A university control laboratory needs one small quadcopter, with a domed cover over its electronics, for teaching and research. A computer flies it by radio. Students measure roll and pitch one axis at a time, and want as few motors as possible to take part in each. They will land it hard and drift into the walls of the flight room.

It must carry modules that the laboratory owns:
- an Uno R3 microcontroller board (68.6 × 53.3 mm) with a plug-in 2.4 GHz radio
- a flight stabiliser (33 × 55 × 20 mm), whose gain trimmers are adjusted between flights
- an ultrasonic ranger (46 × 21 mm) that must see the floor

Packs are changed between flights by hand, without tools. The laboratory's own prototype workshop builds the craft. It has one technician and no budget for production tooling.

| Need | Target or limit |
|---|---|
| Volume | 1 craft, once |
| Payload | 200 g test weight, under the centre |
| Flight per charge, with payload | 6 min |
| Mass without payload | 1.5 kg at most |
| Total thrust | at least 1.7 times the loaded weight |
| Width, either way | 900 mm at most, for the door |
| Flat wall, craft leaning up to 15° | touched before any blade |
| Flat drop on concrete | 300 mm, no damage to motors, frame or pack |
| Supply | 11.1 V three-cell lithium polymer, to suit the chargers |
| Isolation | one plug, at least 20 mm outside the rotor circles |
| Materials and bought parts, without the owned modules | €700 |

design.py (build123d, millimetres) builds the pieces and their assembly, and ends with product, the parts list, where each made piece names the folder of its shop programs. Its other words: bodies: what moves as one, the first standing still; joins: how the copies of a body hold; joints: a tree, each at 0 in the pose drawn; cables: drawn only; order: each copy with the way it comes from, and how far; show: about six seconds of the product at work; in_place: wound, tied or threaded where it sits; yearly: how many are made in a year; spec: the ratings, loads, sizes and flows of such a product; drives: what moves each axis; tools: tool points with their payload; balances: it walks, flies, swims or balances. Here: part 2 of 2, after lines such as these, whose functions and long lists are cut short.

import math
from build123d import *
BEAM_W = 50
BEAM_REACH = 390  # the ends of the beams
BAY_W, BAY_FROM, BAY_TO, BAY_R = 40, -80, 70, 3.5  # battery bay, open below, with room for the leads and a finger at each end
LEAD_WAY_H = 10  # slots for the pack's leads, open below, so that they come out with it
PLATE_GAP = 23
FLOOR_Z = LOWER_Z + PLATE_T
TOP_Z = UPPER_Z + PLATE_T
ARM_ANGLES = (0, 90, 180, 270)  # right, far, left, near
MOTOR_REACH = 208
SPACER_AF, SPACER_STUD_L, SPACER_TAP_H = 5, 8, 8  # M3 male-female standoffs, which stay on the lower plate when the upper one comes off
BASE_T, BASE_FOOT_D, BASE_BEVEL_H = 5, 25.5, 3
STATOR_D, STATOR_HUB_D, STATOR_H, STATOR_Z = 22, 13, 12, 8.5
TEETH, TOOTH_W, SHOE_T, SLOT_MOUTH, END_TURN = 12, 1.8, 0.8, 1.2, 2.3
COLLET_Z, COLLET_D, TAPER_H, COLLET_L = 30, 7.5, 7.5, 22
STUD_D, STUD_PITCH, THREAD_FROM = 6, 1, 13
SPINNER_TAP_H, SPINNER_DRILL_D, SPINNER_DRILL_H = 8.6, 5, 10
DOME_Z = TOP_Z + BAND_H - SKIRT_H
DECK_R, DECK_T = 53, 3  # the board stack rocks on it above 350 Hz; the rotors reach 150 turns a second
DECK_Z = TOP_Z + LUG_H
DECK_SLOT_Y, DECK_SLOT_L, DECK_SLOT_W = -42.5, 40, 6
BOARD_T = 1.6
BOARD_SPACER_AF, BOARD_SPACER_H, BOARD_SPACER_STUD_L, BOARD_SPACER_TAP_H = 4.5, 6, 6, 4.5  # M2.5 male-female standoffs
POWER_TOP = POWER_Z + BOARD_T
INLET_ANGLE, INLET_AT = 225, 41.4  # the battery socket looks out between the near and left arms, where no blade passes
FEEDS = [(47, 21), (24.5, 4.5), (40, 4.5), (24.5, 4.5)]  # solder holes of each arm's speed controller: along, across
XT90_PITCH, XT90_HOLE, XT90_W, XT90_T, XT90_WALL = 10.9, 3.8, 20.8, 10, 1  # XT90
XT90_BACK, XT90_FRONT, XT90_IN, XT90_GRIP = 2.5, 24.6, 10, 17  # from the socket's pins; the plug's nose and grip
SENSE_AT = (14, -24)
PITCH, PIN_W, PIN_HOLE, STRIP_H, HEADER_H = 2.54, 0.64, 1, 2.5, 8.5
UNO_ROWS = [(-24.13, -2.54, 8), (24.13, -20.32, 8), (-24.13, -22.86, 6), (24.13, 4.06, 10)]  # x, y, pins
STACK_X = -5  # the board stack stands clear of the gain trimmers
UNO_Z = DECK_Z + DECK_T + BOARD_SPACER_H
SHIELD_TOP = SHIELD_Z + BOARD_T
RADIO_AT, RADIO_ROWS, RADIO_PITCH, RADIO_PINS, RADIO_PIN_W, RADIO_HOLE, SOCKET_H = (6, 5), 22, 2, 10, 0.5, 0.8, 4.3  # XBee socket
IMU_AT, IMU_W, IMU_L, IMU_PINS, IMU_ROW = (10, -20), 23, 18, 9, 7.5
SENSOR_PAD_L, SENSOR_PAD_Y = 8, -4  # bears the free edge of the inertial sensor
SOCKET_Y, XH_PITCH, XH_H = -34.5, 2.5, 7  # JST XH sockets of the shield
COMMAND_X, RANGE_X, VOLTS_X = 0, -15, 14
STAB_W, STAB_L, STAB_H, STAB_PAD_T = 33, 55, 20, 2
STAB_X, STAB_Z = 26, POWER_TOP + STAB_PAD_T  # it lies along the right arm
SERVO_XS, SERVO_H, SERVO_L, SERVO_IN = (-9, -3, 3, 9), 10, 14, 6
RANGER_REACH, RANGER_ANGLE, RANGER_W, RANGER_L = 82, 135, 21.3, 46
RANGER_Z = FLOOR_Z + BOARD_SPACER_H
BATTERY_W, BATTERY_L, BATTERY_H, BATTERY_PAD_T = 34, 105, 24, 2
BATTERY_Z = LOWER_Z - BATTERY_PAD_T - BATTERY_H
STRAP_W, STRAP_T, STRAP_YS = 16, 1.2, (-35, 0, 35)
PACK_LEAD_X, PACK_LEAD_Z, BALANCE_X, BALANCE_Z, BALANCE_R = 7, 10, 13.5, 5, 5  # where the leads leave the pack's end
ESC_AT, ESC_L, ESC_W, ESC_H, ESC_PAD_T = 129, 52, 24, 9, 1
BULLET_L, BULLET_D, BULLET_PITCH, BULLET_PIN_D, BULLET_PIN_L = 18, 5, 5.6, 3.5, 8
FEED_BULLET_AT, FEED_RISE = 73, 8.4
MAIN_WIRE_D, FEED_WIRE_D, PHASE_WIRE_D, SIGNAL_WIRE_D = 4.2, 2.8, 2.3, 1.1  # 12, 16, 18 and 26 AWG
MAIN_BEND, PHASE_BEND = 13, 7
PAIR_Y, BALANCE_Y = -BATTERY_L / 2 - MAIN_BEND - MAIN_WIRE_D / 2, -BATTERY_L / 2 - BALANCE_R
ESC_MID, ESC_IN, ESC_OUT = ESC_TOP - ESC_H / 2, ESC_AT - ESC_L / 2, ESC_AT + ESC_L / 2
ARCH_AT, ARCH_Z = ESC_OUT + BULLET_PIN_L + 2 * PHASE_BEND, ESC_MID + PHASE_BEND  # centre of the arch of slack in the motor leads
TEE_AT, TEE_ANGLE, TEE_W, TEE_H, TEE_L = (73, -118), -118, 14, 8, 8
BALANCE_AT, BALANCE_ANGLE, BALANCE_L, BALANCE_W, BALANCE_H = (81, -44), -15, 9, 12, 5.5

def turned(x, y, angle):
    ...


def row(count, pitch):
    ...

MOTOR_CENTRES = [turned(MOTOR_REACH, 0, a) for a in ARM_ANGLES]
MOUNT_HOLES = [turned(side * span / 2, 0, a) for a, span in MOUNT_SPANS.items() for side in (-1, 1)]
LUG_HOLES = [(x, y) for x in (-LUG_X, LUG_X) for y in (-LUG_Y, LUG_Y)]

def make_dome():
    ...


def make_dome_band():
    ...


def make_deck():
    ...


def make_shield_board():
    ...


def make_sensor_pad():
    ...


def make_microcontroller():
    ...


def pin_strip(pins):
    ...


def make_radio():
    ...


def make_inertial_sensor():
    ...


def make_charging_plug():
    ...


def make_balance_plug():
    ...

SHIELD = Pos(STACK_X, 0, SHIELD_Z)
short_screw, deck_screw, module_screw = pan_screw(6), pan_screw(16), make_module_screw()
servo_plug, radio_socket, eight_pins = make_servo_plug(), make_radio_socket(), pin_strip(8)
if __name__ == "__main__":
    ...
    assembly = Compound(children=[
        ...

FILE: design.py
        Pos(*TEE_AT) * Rot(0, 0, TEE_ANGLE) * make_charging_plug(),  # Charging plug-1
        Pos(*BALANCE_AT) * Rot(0, 0, BALANCE_ANGLE) * make_balance_plug(),  # Balance plug-1
        Pos(0, 0, TOP_Z) * make_dome_band(),  # Dome band-1
        Pos(0, 0, DECK_Z) * make_deck(),  # Deck-1
        *[Pos(x, y, DECK_Z + DECK_T) * deck_screw for x, y in LUG_HOLES],  # Deck screw
        Pos(STACK_X, 0, UNO_Z) * make_microcontroller(),  # Microcontroller-1
        SHIELD * make_shield_board(),  # Shield board-1
        *[SHIELD * Pos(x, y) * eight_pins for x, y, pins in UNO_ROWS[:2]],  # Eight-pin strip
        SHIELD * Pos(*UNO_ROWS[2][:2]) * pin_strip(6),  # Six-pin strip-1
        SHIELD * Pos(*UNO_ROWS[3][:2]) * pin_strip(10),  # Ten-pin strip-1
        *[SHIELD * Pos(RADIO_AT[0] + x, RADIO_AT[1], BOARD_T) * radio_socket for x in row(2, RADIO_ROWS)],  # Radio socket
        SHIELD * Pos(*RADIO_AT, BOARD_T + SOCKET_H) * make_radio(),  # Radio-1
        SHIELD * Pos(IMU_AT[0], IMU_AT[1] + SENSOR_PAD_Y, BOARD_T) * make_sensor_pad(),  # Sensor pad-1
        SHIELD * Pos(*IMU_AT, BOARD_T) * make_inertial_sensor(),  # Inertial sensor-1
        Pos(0, 0, DOME_Z) * make_dome(),  # Dome-1
    ])


# ---------------------------------------------------------------- wiring

PX, NX, PY, NY, PZ, NZ = [1, 0, 0], [-1, 0, 0], [0, 1, 0], [0, -1, 0], [0, 0, 1], [0, 0, -1]
SERVO_REACH, SERVO_Z = STAB_L / 2 - SERVO_IN + SERVO_L, STAB_Z + SERVO_H
INPUT_X, OUTPUT_X = STAB_X - SERVO_REACH, STAB_X + SERVO_REACH
SIGNAL_BEND, OVER_FEEDS = 4, SERVO_Z + 2
WIRE_COLOURS = {"black": "#1e1e1e", "red": "#b4322a", "pale red": "#963c46", "dark red": "#701c24", "brown": "#5a3c28", "orange": "#dc7820",
                "yellow": "#c8b446", "grey": "#8c8c8c", "white": "#e6e6e6"}


def heading(angle):
    return [*turned(1, 0, angle), 0]


def cable(d, colour, points, angle=0):
    """A cable on the frame through (place, direction) pairs, turned to the arm at that angle."""
    spin = lambda v: [*turned(v[0], v[1], angle), v[2]]
    return {"d": d, "finish": f"{WIRE_COLOURS[colour]} rubber", "through": [["frame", spin(at), spin(way)] for at, way in points]}


def arm_cables(angle, along, across):
    """The pair to one speed controller, and the motor's three leads, whose arch has 19 mm of slack to pull or swap their plugs."""
    feed_z, floor, cables = POWER_TOP + FEED_RISE, FLOOR_Z + PHASE_WIRE_D / 2 + 0.2, []
    for side, colour in ((1, "red"), (-1, "black")):
        y = side * across
        cables.append(cable(FEED_WIRE_D, colour, [
            ((along, y, POWER_TOP), PZ), ((along + FEED_RISE, y, feed_z), PX),
            *[((FEED_BULLET_AT + x, y, feed_z), PX) for x in row(2, BULLET_L)], ((ESC_IN, side * 0.3 * ESC_W, ESC_MID), PX)], angle))
    for y, close, colour in zip(row(3, BULLET_PITCH), row(3, PHASE_WIRE_D), ("red", "black", "dark red")):
        cables.append(cable(PHASE_WIRE_D, colour, [
            ((ARCH_AT - 2 * PHASE_BEND, y, ESC_MID), PX), ((ARCH_AT - PHASE_BEND, y, ARCH_Z), PZ), ((ARCH_AT, y, ARCH_Z + PHASE_BEND), PX),
            ((ARCH_AT + PHASE_BEND, y, ARCH_Z), NZ), ((ARCH_AT + 2 * PHASE_BEND + 2, close, floor), PX),
            ((MOTOR_REACH - 8, close, FLOOR_Z + STATOR_Z - END_TURN - 0.7), [0.6, 0, 0.8])], angle))
    return cables


def servo_lead(y, way_round, angle):
    """Ground and pulse, from an output of the stabiliser to the speed controller of the arm at that angle; the right one alone brings 5 V."""
    way = [(OUTPUT_X, y, SERVO_Z, PX), *[(px, py, OVER_FEEDS, heading(to)) for px, py, to in way_round],
           *[(*turned(r, 0, angle), z, heading(angle)) for r, z in ((FEED_BULLET_AT + 5, SERVO_Z), (ESC_IN, ESC_MID))]]
    return [cable(SIGNAL_WIRE_D, colour, [((px, py, z + dz), to) for px, py, z, to in way])
            for dz, colour in zip(row(3, SIGNAL_WIRE_D), ("brown", "red", "orange")) if colour != "red" or angle == ARM_ANGLES[0]]


def riser(x):
    """Up through the deck, and over into a socket of the shield."""
    x, y, z = STACK_X + x, DECK_SLOT_Y - 1, SHIELD_TOP + XH_H + 2
    return [((x, y + SIGNAL_BEND, TOP_Z), NY), ((x, y, TOP_Z + SIGNAL_BEND), PZ), ((x, y, z), PZ),
            ((x, (y + SOCKET_Y) / 2, z + (SOCKET_Y - y) / 2), PY), ((x, SOCKET_Y, z), NZ), ((x, SOCKET_Y, z - 2), NZ)]


def command_wire(plug, pole, pin, colour):
    """From one pole of an input plug of the stabiliser to a pin of the shield."""
    y, z, bend = SERVO_XS[plug], SERVO_Z + (pole - 1) * PITCH, SIGNAL_BEND + 1.2 * plug
    return cable(SIGNAL_WIRE_D, colour, [((INPUT_X, y, z), NX), ((INPUT_X - bend, y - bend, z), NY), ((INPUT_X - bend, -STAB_W / 2, z), NY),
                                         *riser(COMMAND_X + row(6, XH_PITCH)[pin])])


def ranger_wire(pin, colour):
    aside = row(3, SIGNAL_WIRE_D * 1.2)[pin]
    start = (*turned(RANGER_REACH - RANGER_W / 2, -aside, RANGER_ANGLE), RANGER_Z + BOARD_T + 2.5)
    return cable(SIGNAL_WIRE_D, colour, [(start, heading(RANGER_ANGLE + 180)), ((aside - 25, 12, start[2]), NY), ((aside - 23, -18, OVER_FEEDS), NY),
                                         *riser(RANGE_X + row(3, XH_PITCH)[pin])])


def pack_lead(side, offset):
    """One core of a pair, from the pack's end face, down, and out through the foam on that side."""
    x, y, z = side * PACK_LEAD_X, PAIR_Y - offset, BATTERY_Z + PACK_LEAD_Z + offset
    middle = BATTERY_Z + PACK_LEAD_Z - MAIN_BEND - MAIN_WIRE_D / 2
    return [((x, -BATTERY_L / 2, z), NY), ((x, y, middle), NZ),
            *[((side * out, y, middle - MAIN_BEND), [side, 0, 0]) for out in (PACK_LEAD_X + MAIN_BEND, BEAM_W / 2)]]


def battery_cable(side, colour):
    """It rises beside the near beam, and turns into the plug in a loop that gives as the plug is pulled."""
    way, rear, z = pack_lead(-1, side * MAIN_WIRE_D / 2), INLET_AT + XT90_FRONT + XT90_GRIP, POWER_TOP + XT90_T / 2
    (x, y, low), across = way[-1][0], side * XT90_PITCH / 2
    return cable(MAIN_WIRE_D, colour, [
        *way, ((x - MAIN_BEND, y, low + MAIN_BEND), PZ), ((x - 2 * MAIN_BEND, y, low + 2 * MAIN_BEND), NX),
        ((*turned(rear + MAIN_BEND, across, INLET_ANGLE), z - MAIN_BEND), PZ), ((*turned(rear, across, INLET_ANGLE), z), heading(INLET_ANGLE + 180))])


def charging_cable(side):
    offset, floor = side * MAIN_WIRE_D / 2, MAIN_WIRE_D / 2 + 0.3
    beside = lambda px, py, angle, height: ([*[a + b for a, b in zip((px, py), turned(0, -offset, angle))], height], heading(angle))
    return cable(MAIN_WIRE_D, "pale red", [*pack_lead(1, offset), beside(52, -68, -15, floor), beside(77, -96, -82, floor + 0.6), beside(*TEE_AT, TEE_ANGLE, TEE_H / 2)])


def balance_cable(offset, colour):
    end, y, z = [a + b for a, b in zip(BALANCE_AT, turned(0, offset * 2, BALANCE_ANGLE))], BALANCE_Y + offset, BATTERY_Z + BALANCE_Z
    return cable(SIGNAL_WIRE_D, colour, [((BALANCE_X, -BATTERY_L / 2, z - offset), NY), ((BALANCE_X, y, z - BALANCE_R), NZ), ((BALANCE_X, y, LEAD_WAY_H), NZ),
                                         ((BAY_W / 2, y, 4), PX), ((BEAM_W / 2, y, 4), PX), ((58, -42 + offset, 4), PX), ((*end, 2.2), heading(BALANCE_ANGLE))])


def copies(name, first, last=None):
    return [f"{name}-{k}" for k in range(first, (last or first) + 1)]


def put(names, way=None, travel=None):
    names = [names] if isinstance(names, str) else names
    return {"put": names, "from": way, "travel": travel} if way else {"put": names}


# ---------------------------------------------------------------- product

ARM_NAMES = ("right", "far", "left", "near")
SENSES = (1, -1, 1, -1)  # opposite rotors turn alike, neighbours against each other
PROPELLERS = ("Anticlockwise propeller-1", "Clockwise propeller-1", "Anticlockwise propeller-2", "Clockwise propeller-2")
COLLETS = ("Right-hand collet-1", "Left-hand collet-1", "Right-hand collet-2", "Left-hand collet-2")
SPINNERS = ("Silver spinner-1", "Green spinner-1", "Silver spinner-2", "Red spinner-1")
STRIPS = ["Eight-pin strip-1", "Eight-pin strip-2", "Six-pin strip-1", "Ten-pin strip-1"]
STRAPS = ["Battery strap-1", "Battery strap-2", "Payload strap-1"]
MOTOR = "brushless outrunner motor 2212, 1000 rpm/V, 11.1 V 150 W, with balanced bell and 18 AWG leads"
ADAPTER = "of a propeller adapter for a 3.17 shaft"
PROPELLER = "propeller 10 x 4.5 inch, moulded in glass-filled nylon, 6 mm bore"
STRAP = "hook-and-loop battery strap 16 x 200"
SHEET, BAR, COLLET_ALLOY = "aluminium 5052-H32", "aluminium 6061-T6", "aluminium 7075-T6"
MOUNT_THREADS = [{"male": False, "d": 3, "pitch": 0.5, "from": [x, y, 0], "to": [x, y, BASE_T]} for x, y in MOUNT_HOLES]
STUD_THREAD = {"male": True, "d": STUD_D, "pitch": STUD_PITCH, "from": [0, 0, COLLET_L], "to": [0, 0, THREAD_FROM]}
SPINNER_THREAD = {"male": False, "d": STUD_D, "pitch": STUD_PITCH, "from": [0, 0, 0], "to": [0, 0, SPINNER_TAP_H]}


def made(folder, material, finish, **more):
    return {"folder": folder, "material": material, "finish": finish, **more}


def bought(name, finish, grams, **more):
    return {"bought": name, "finish": finish, "grams": grams, **more}


def standoff_threads(d, pitch, height, stud, tapped):
    return [{"male": True, "d": d, "pitch": pitch, "from": [0, 0, 0], "to": [0, 0, -stud]},
            {"male": False, "d": d, "pitch": pitch, "from": [0, 0, height], "to": [0, 0, height - tapped]}]


def arm_joins(k):
    n = k + 1
    return [[COLLETS[k], f"Bell-{n}", "clamp"],  # no cross screw: the spinner draws the jaws shut on the shaft in the cone's taper
            *[[screw, f"Motor base-{n}", "glue"] for screw in copies("Motor screw", 4 * n - 3, 4 * n)],  # medium thread locker, which a key undoes
            *[[f"Frame bolt-{i}", f"Frame spacer-{i}", "glue"] for i in range(8 * n - 7, 8 * n + 1)],  # weak thread locker
            *[[plug, f"Speed controller-{n}", "press"] for plug in copies("Phase plug", 3 * n - 2, 3 * n)],  # sprung contacts
            [f"Controller pad-{n}", "Lower plate-1", "glue"], [f"Speed controller-{n}", f"Controller pad-{n}", "glue"]]


product = {
    "name": "Research quadcopter with dome",
    "yearly": 1,
    "pieces": {
        "Lower plate": made("lower_plate", SHEET, "aluminium"),  # edges deburred by hand
        "Upper plate": made("upper_plate", SHEET, "aluminium"),  # edges deburred by hand
        "Motor plate": made("motor_plate", SHEET, "aluminium"),
        "Lower long beam": made("lower_long_beam", "foam", "white plastic"),
        "Upper long beam": made("upper_long_beam", "foam", "white plastic"),
        "Lower side beam": made("lower_side_beam", "foam", "white plastic"),
        "Upper side beam": made("upper_side_beam", "foam", "white plastic"),
        "Corner brace": made("corner_brace", "ABS", "#d23c14 plastic"),
        "Dome": made("dome", "PETG", "#e87800 clear plastic"),
        "Dome band": made("dome_band", "PETG", "#e8780f plastic"),
        "Deck": made("deck", "ABS", "black plastic"),
        "Power board": made("power_board", "FR4", "black plastic"),
        "Shield board": made("shield_board", "FR4", "black plastic"),
        "Stabiliser pad": made("stabiliser_pad", "foam", "black rubber"),
        "Sensor pad": made("sensor_pad", "foam", "black rubber"),
        "Controller pad": made("controller_pad", "foam", "black rubber"),
        "Battery pad": made("battery_pad", "rubber EPDM", "black rubber"),
        "Motor base": bought(MOTOR, "aluminium", 22, threads=MOUNT_THREADS),
        "Winding": bought(MOTOR, "copper", 8, material="copper"),
        "Bell": bought(MOTOR, "aluminium", 20),
        "Right-hand collet": bought(f"collet {ADAPTER}, M6", "aluminium", 1.6, material=COLLET_ALLOY, threads=[STUD_THREAD]),
        "Left-hand collet": bought(f"collet {ADAPTER}, M6 left-hand", "aluminium", 1.6, material=COLLET_ALLOY, threads=[{**STUD_THREAD, "left": True}]),
        "Drive cone": bought(f"drive cone {ADAPTER}", "aluminium", 1.3, material=BAR),
        "Silver spinner": bought(f"spinner {ADAPTER}, M6", "aluminium", 2.6, material=BAR, threads=[SPINNER_THREAD]),
        "Green spinner": bought(f"green spinner {ADAPTER}, M6 left-hand", "#8fa830 anodised aluminium", 2.6, material=BAR, threads=[{**SPINNER_THREAD, "left": True}]),
        "Red spinner": bought(f"red spinner {ADAPTER}, M6 left-hand", "#b41e28 anodised aluminium", 2.6, material=BAR, threads=[{**SPINNER_THREAD, "left": True}]),
        "Anticlockwise propeller": bought(f"{PROPELLER}, anticlockwise", "#24242e plastic", 12, material="PA6-GF30"),
        "Clockwise propeller": bought(f"{PROPELLER}, clockwise", "#24242e plastic", 12, material="PA6-GF30"),
        "Frame spacer": bought("aluminium hexagon standoff M3 x 23, male-female, 8 mm stud", "aluminium", 1.3, material=BAR,
                               threads=standoff_threads(3, 0.5, PLATE_GAP, SPACER_STUD_L, SPACER_TAP_H)),
        "Board spacer": bought("brass hexagon standoff M2.5 x 6, male-female, 6 mm stud", "nickel", 0.9, material="brass C360",
                               threads=standoff_threads(2.5, 0.45, BOARD_SPACER_H, BOARD_SPACER_STUD_L, BOARD_SPACER_TAP_H)),
        "Motor screw": {"bought": "ISO7380 M3x8"},
        "Frame bolt": {"bought": "ISO7045 M3x6"},
        "Board screw": {"bought": "ISO7045 M3x6"},
        "Deck screw": {"bought": "ISO7045 M3x16"},
        "Module screw": {"bought": "ISO4762 M2.5x5"},
        "Lock nut": {"bought": "ISO10511 M3"},
        "Module nut": {"bought": "ISO10511 M2.5"},
        "Clinch nut": {"bought": "CLINCH M3"},
        "Clinch standoff": {"bought": "STANDOFF M3x5"},
        "Speed controller": bought("brushless speed controller 11.1 V 30 A with 3.5 mm phase sockets, low-voltage cut-off and 5 V 2 A regulator", "#16162c plastic", 22),
        "Bullet connector": bought("3.5 mm bullet connector, plug and socket in shrink sleeve, 40 A", "#701c24 plastic", 1.2),
        "Phase plug": bought("3.5 mm bullet plug in shrink sleeve, 40 A", "#701c24 plastic", 0.6),
        "Battery": bought("lithium polymer battery pack 3S 11.1 V 2200 mAh 45C", "#2850a0 plastic", 190),
        "Battery socket": bought("XT90PW board connector, male, 90 A", "black plastic", 8),
        "Battery plug": bought("XT90 plug, female, 90 A", "black plastic", 7),
        "Charging plug": bought("T plug, female, with shrink sleeve", "#6e1e32 plastic", 2),
        "Balance plug": bought("JST XH balance plug, 4 poles", "white plastic", 0.4),
        "Stabiliser": bought("FY90Q flight stabiliser module 5 V", "black plastic", 20),
        "Servo plug": bought("servo plug, 3 poles at 2.54", "black plastic", 0.3),
        "Ranger": bought("Parallax PING ultrasonic range sensor module 5 V 35 mA", "#1e5a96 plastic", 9),
        "Microcontroller": bought("Arduino Uno R3 microcontroller module 5 V", "#146478 plastic", 25),
        "Radio": bought("XBee radio module 2.4 GHz 3.3 V with wire aerial", "#1c3c8c plastic", 3),
        "Radio socket": bought("socket strip 1 x 10, pitch 2.0", "black plastic", 0.4),
        "Inertial sensor": bought("five-axis inertial sensor module IDG500 and ADXL335, 3.3 V", "#c81e1e plastic", 2),
        "Six-pin strip": bought("pin header 1 x 6, pitch 2.54", "black plastic", 0.4),
        "Eight-pin strip": bought("pin header 1 x 8, pitch 2.54", "black plastic", 0.5),
        "Ten-pin strip": bought("pin header 1 x 10, pitch 2.54", "black plastic", 0.6),
        "Inner cord": bought("braided nylon cord 1.6", "#3c9650 plastic", 0.5, material="fabric"),
        "Outer cord": bought("braided nylon cord 1.6", "#3c9650 plastic", 0.5, material="fabric"),
        "Controller tie": bought("plastic-covered twist tie wire 1.4", "#8c3028 plastic", 0.4, material="PVC", flexible=True),
        "Lead tie": bought("plastic-covered twist tie wire 1.4", "#8c3028 plastic", 0.4, material="PVC", flexible=True),
        "Corner tie": bought("cable tie 4.8 x 160", "#e6cd32 plastic", 1, material="PA6", flexible=True),
        "Battery strap": bought(STRAP, "black plastic", 1.8, material="fabric"),
        "Payload strap": bought(STRAP, "black plastic", 1.8, material="fabric"),
    },
    "bodies": {
        "frame": ["Lower plate-1"],
        **{f"{name} rotor": [f"Bell-{k + 1}", f"Drive cone-{k + 1}", COLLETS[k], PROPELLERS[k], SPINNERS[k]] for k, name in enumerate(ARM_NAMES)},
    },
    "joins": [
        *[join for k in range(4) for join in arm_joins(k)],
        *[[nut, "Upper plate-1", "press"] for nut in copies("Clinch nut", 1, 4)],
        *[[post, "Lower plate-1", "press"] for post in copies("Clinch standoff", 1, 5)],
        ["Upper long beam-1", "Lower long beam-1", "glue"],
        *[[f"{layer} side beam-{n}", f"{layer} long beam-1", "glue"] for layer in ("Upper", "Lower") for n in (1, 2)],
        *[[f"Upper side beam-{n}", f"Lower side beam-{n}", "glue"] for n in (1, 2)],
        *[[f"Corner brace-{n}", f"{layer} {beam}", "glue"] for n, side in ((1, 1), (2, 2), (3, 2), (4, 1))
          for layer in ("Upper", "Lower") for beam in ("long beam-1", f"side beam-{side}")],
        *[[f"{cord} cord-{k + 1}", held, "tie"] for cord in ("Inner", "Outer")
          for k, beam in enumerate(("Lower side beam-1", "Lower long beam-1", "Lower side beam-2", "Lower long beam-1")) for held in (beam, "Lower plate-1")],
        ["Controller tie-1", "Lower plate-1", "tie"], ["Lead tie-1", "Lower plate-1", "tie"],
        ["Corner tie-1", "Lower plate-1", "tie"], ["Corner tie-1", "Corner brace-4", "tie"],
        *[[strap, held, "tie"] for strap in STRAPS for held in ("Lower plate-1", "Battery-1")],
        ["Battery pad-1", "Lower plate-1", "glue"], ["Sensor pad-1", "Shield board-1", "glue"], ["Inertial sensor-1", "Sensor pad-1", "glue"],
        ["Stabiliser pad-1", "Power board-1", "glue"], ["Stabiliser-1", "Stabiliser pad-1", "glue"],
        ["Battery socket-1", "Power board-1", "solder"],
        *[[part, "Shield board-1", "solder"] for part in (*STRIPS, *copies("Radio socket", 1, 2), "Inertial sensor-1")],
        ["Dome-1", "Dome band-1", "snap"],
        # Plugs hold by their sprung contacts and pull out by hand
        ["Battery plug-1", "Battery socket-1", "press"],
        *[[plug, "Stabiliser-1", "press"] for plug in copies("Servo plug", 1, 8)],
        *[[strip, "Microcontroller-1", "press"] for strip in STRIPS],
        *[["Radio-1", socket, "press"] for socket in copies("Radio socket", 1, 2)],
    ],
    "joints": [{"name": f"{name} rotor", "type": "hinge", "on": "frame", "moves": f"{name} rotor", "at": [x, y, FLOOR_Z + STATOR_Z + STATOR_H / 2], "axis": [0, 0, sense]}
               for name, (x, y), sense in zip(ARM_NAMES, MOTOR_CENTRES, SENSES)],
    # Direct drive at 9.55 mN m/A: 10.5 A rated, 13.5 A peak (the motor's 150 W), 11,100 rpm unloaded at 11.1 V.
    # A propeller takes 0.065 N m at 5,300 rpm in hover with the payload, and gives 7.5 N at peak: together 2.2 times the craft's weight.
    # The microcontroller caps the throttle by the measured battery voltage, at 9.4 V on the motors, which is that peak.
    "drives": [{"joint": f"{name} rotor", "by": [f"Motor base-{k + 1}", f"Bell-{k + 1}"], "rated": 0.1, "peak": 0.13, "speed": 66600, "brake": False}
               for k, name in enumerate(ARM_NAMES)],
    "tools": [{"on": "Payload strap-1", "at": [0, STRAP_YS[1], BATTERY_Z], "payload_kg": 0.2}],
    "balances": True,
    # Rails
    #   11.1 V: battery (99 A), 12 AWG pair, XT90 (90 A), 100 A fuse, power board (80 A). 22 A in hover and 54 A at the throttle cap;
    #     uncapped, on a full pack of 12.6 V, the rotors would run 9,000 rpm and draw 4 x 20 = 80 A, for which the rail is sized.
    #     The pack has no protection chip: the fuse opens only on a dead short, the speed controllers' cut-off guards against deep discharge in flight.
    #     The pack is charged in place, with the XT90 out, by its T lead and its balance lead; in flight both are tucked under a strap.
    #   5 V, 2 A: regulator of the right speed controller, its servo lead, stabiliser, command leads, shield, microcontroller and ranger.
    #   3.3 V, 0.1 A: regulator on the shield, for the radio and the inertial sensor.
    # Stop and isolation
    #   The rotors are armed and stopped from the computer, by radio; half a second without the link stops them too. No speed controller starts before zero throttle.
    #   The XT90 isolates all. Its socket is fast on the frame, and its grip lies 24 mm outside the rotor discs and 20 mm below them.
    # Drives and sensors
    #   Each motor: its 30 A speed controller, fed by a 16 AWG pair with bullets of opposite gender; three phases plugged into it; no brake, no encoder.
    #   Each speed controller: one output of the stabiliser, by a servo lead; three of them have no 5 V core.
    #   Stabiliser: throttle, yaw, roll and pitch from D3, D5, D6 and D9, by four command leads to J1 of the shield.
    #   Ranger: D7, by a three-core lead to J2. Battery voltage: A5, by a pair from the power board to J3.
    #   Radio: D0 through an open-drain buffer, which leaves the line free for uploads by USB, and D1 through a divider. Inertial sensor: A0 to A4, on its pins.
    #   The keyed XH plugs of the signal leads stand inside their sockets and are no pieces of their own
    "cables": [
        battery_cable(-1, "red"), battery_cable(1, "black"), charging_cable(-1), charging_cable(1),
        *[balance_cable(offset, colour) for offset, colour in zip(row(4, SIGNAL_WIRE_D), ("black", "grey", "yellow", "red"))],
        *[wire for angle, feed in zip(ARM_ANGLES, FEEDS) for wire in arm_cables(angle, *feed)],
        *servo_lead(SERVO_XS[1], [], 0),
        *servo_lead(SERVO_XS[3], [(66.5, 14, 90), (61.5, 19, 180), (40, 21.5, 170), (8, 50, 115)], 90),
        *servo_lead(SERVO_XS[2], [(69, 10.5, 90), (61.5, 17.5, 180), (0, 18, 180), (-24, 8, 205), (-50, 0, 180)], 180),
        *servo_lead(SERVO_XS[0], [(66.5, -14, -90), (61.5, -19, 180), (40, -21.5, 190), (14, -50, 235)], 270),
        command_wire(0, 1, 0, "red"), command_wire(0, 0, 1, "black"), *[command_wire(plug, 2, 5 - plug, "white") for plug in range(4)],
        *[ranger_wire(pin, colour) for pin, colour in enumerate(("black", "red", "white"))],
        *[cable(SIGNAL_WIRE_D, colour, [((SENSE_AT[0] + dx, SENSE_AT[1], POWER_TOP + XH_H), PZ), *riser(VOLTS_X + dx)])
          for dx, colour in zip(row(2, XH_PITCH), ("yellow", "black"))],
    ],
    "order": [
        put("Lower plate-1"), put(copies("Clinch standoff", 1, 5), NZ, 8),
        put(copies("Frame spacer", 1, 32), PZ, 12), put(copies("Motor plate", 1, 4), NZ, 10), put(copies("Lock nut", 1, 32), NZ, 10),
        put(copies("Board spacer", 5, 6), PZ, 10), put(copies("Module nut", 5, 6), NZ, 8),
        *[put([f"Motor base-{n}", f"Winding-{n}", f"Bell-{n}"], PZ, 30) for n in range(1, 5)],
        put(copies("Motor screw", 1, 16), NZ, 10),
        # The straps are threaded before the power board covers their slots, and hang open until the pack is in.
        put("Battery pad-1", NZ, 10), {"put": STRAPS, "in_place": "threaded"},
        {"group": "power board", "steps": [put("Power board-1"), put("Battery socket-1", PZ, 8)]},
        put("@power board", PZ, 30), put(copies("Board screw", 1, 5), PZ, 15),
        put("Ranger-1", PZ, 30), put(copies("Module screw", 5, 6), PZ, 10),
        put("Stabiliser pad-1", PZ, 10), put("Stabiliser-1", PZ, 10),
        put(copies("Servo plug", 1, 4), NX, 10), put(copies("Servo plug", 5, 8), PX, 10),
        put(copies("Controller pad", 1, 4), PZ, 25), put(copies("Speed controller", 1, 4), PZ, 25), put(copies("Bullet connector", 1, 8), PZ, 10),
        *[put(copies("Phase plug", 3 * k + 1, 3 * k + 3), heading(a), 10) for k, a in enumerate(ARM_ANGLES)],
        {"put": ["Controller tie-1", "Lead tie-1"], "in_place": "tied"},
        {"group": "top", "steps": [put("Upper plate-1"), put(copies("Clinch nut", 1, 4), NZ, 5)]},
        put("@top", PZ, 30), put(copies("Frame bolt", 1, 32), PZ, 10),
        {"group": "deck", "steps": [
            put("Deck-1"), put(copies("Board spacer", 1, 4), PZ, 10), put(copies("Module nut", 1, 4), NZ, 8),
            put("Microcontroller-1", PZ, 10), put(copies("Module screw", 1, 4), PZ, 20)]},
        put("Dome band-1", PZ, 10), put("@deck", PZ, 30), put(copies("Deck screw", 1, 4), PZ, 35),
        {"group": "shield", "steps": [
            put("Shield board-1"), put(STRIPS, NZ, 8), put(copies("Radio socket", 1, 2), PZ, 8),
            put("Sensor pad-1", PZ, 8), put("Inertial sensor-1", PZ, 8), put("Radio-1", PZ, 8)]},
        put("@shield", PZ, 20), put("Dome-1", PZ, 50),
        {"group": "foam cross", "steps": [
            put("Lower long beam-1"), put("Lower side beam-1", PX, 10), put("Lower side beam-2", NX, 10),
            put("Upper long beam-1", PZ, 30), put(copies("Upper side beam", 1, 2), PZ, 30),
            *[put(f"Corner brace-{k + 1}", heading(a + 45), 20) for k, a in enumerate(ARM_ANGLES)]]},
        put("@foam cross", NZ, 25),
        {"put": copies("Inner cord", 1, 4) + copies("Outer cord", 1, 4) + ["Corner tie-1"], "in_place": "tied"},
        put("Battery-1", NZ, 55), put("Balance plug-1", PX, 20), put("Charging plug-1", heading(TEE_ANGLE), 20),
        put(list(COLLETS), PZ, 15), put(copies("Drive cone", 1, 4), PZ, 25), put(list(PROPELLERS), PZ, 20), put(list(SPINNERS), PZ, 12),
        put("Battery plug-1", heading(INLET_ANGLE), 20),
    ],
    "show": [{"move": {f"{name} rotor": 360 * turns for name, turns in zip(ARM_NAMES, phase)}, "seconds": 1, "steady": True}
             for phase in ((0.5, 0.5, 0.5, 0.5), (2.5, 2.5, 2.5, 2.5), (5, 4.5, 4, 4.5), (7, 7, 6, 6), (9.5, 8.5, 8.5, 7.5), (10, 9, 9, 8))],
    # The mass is an estimate.
    "spec": {"grams": 1200, "volts": 11.1, "watts": 245, "run_hours": 0.1, "size": [2 * BEAM_REACH, 2 * BEAM_REACH, None],
             "loads": [{"on": spinner, "newtons": 11, "way": PZ} for spinner in SPINNERS]},
}
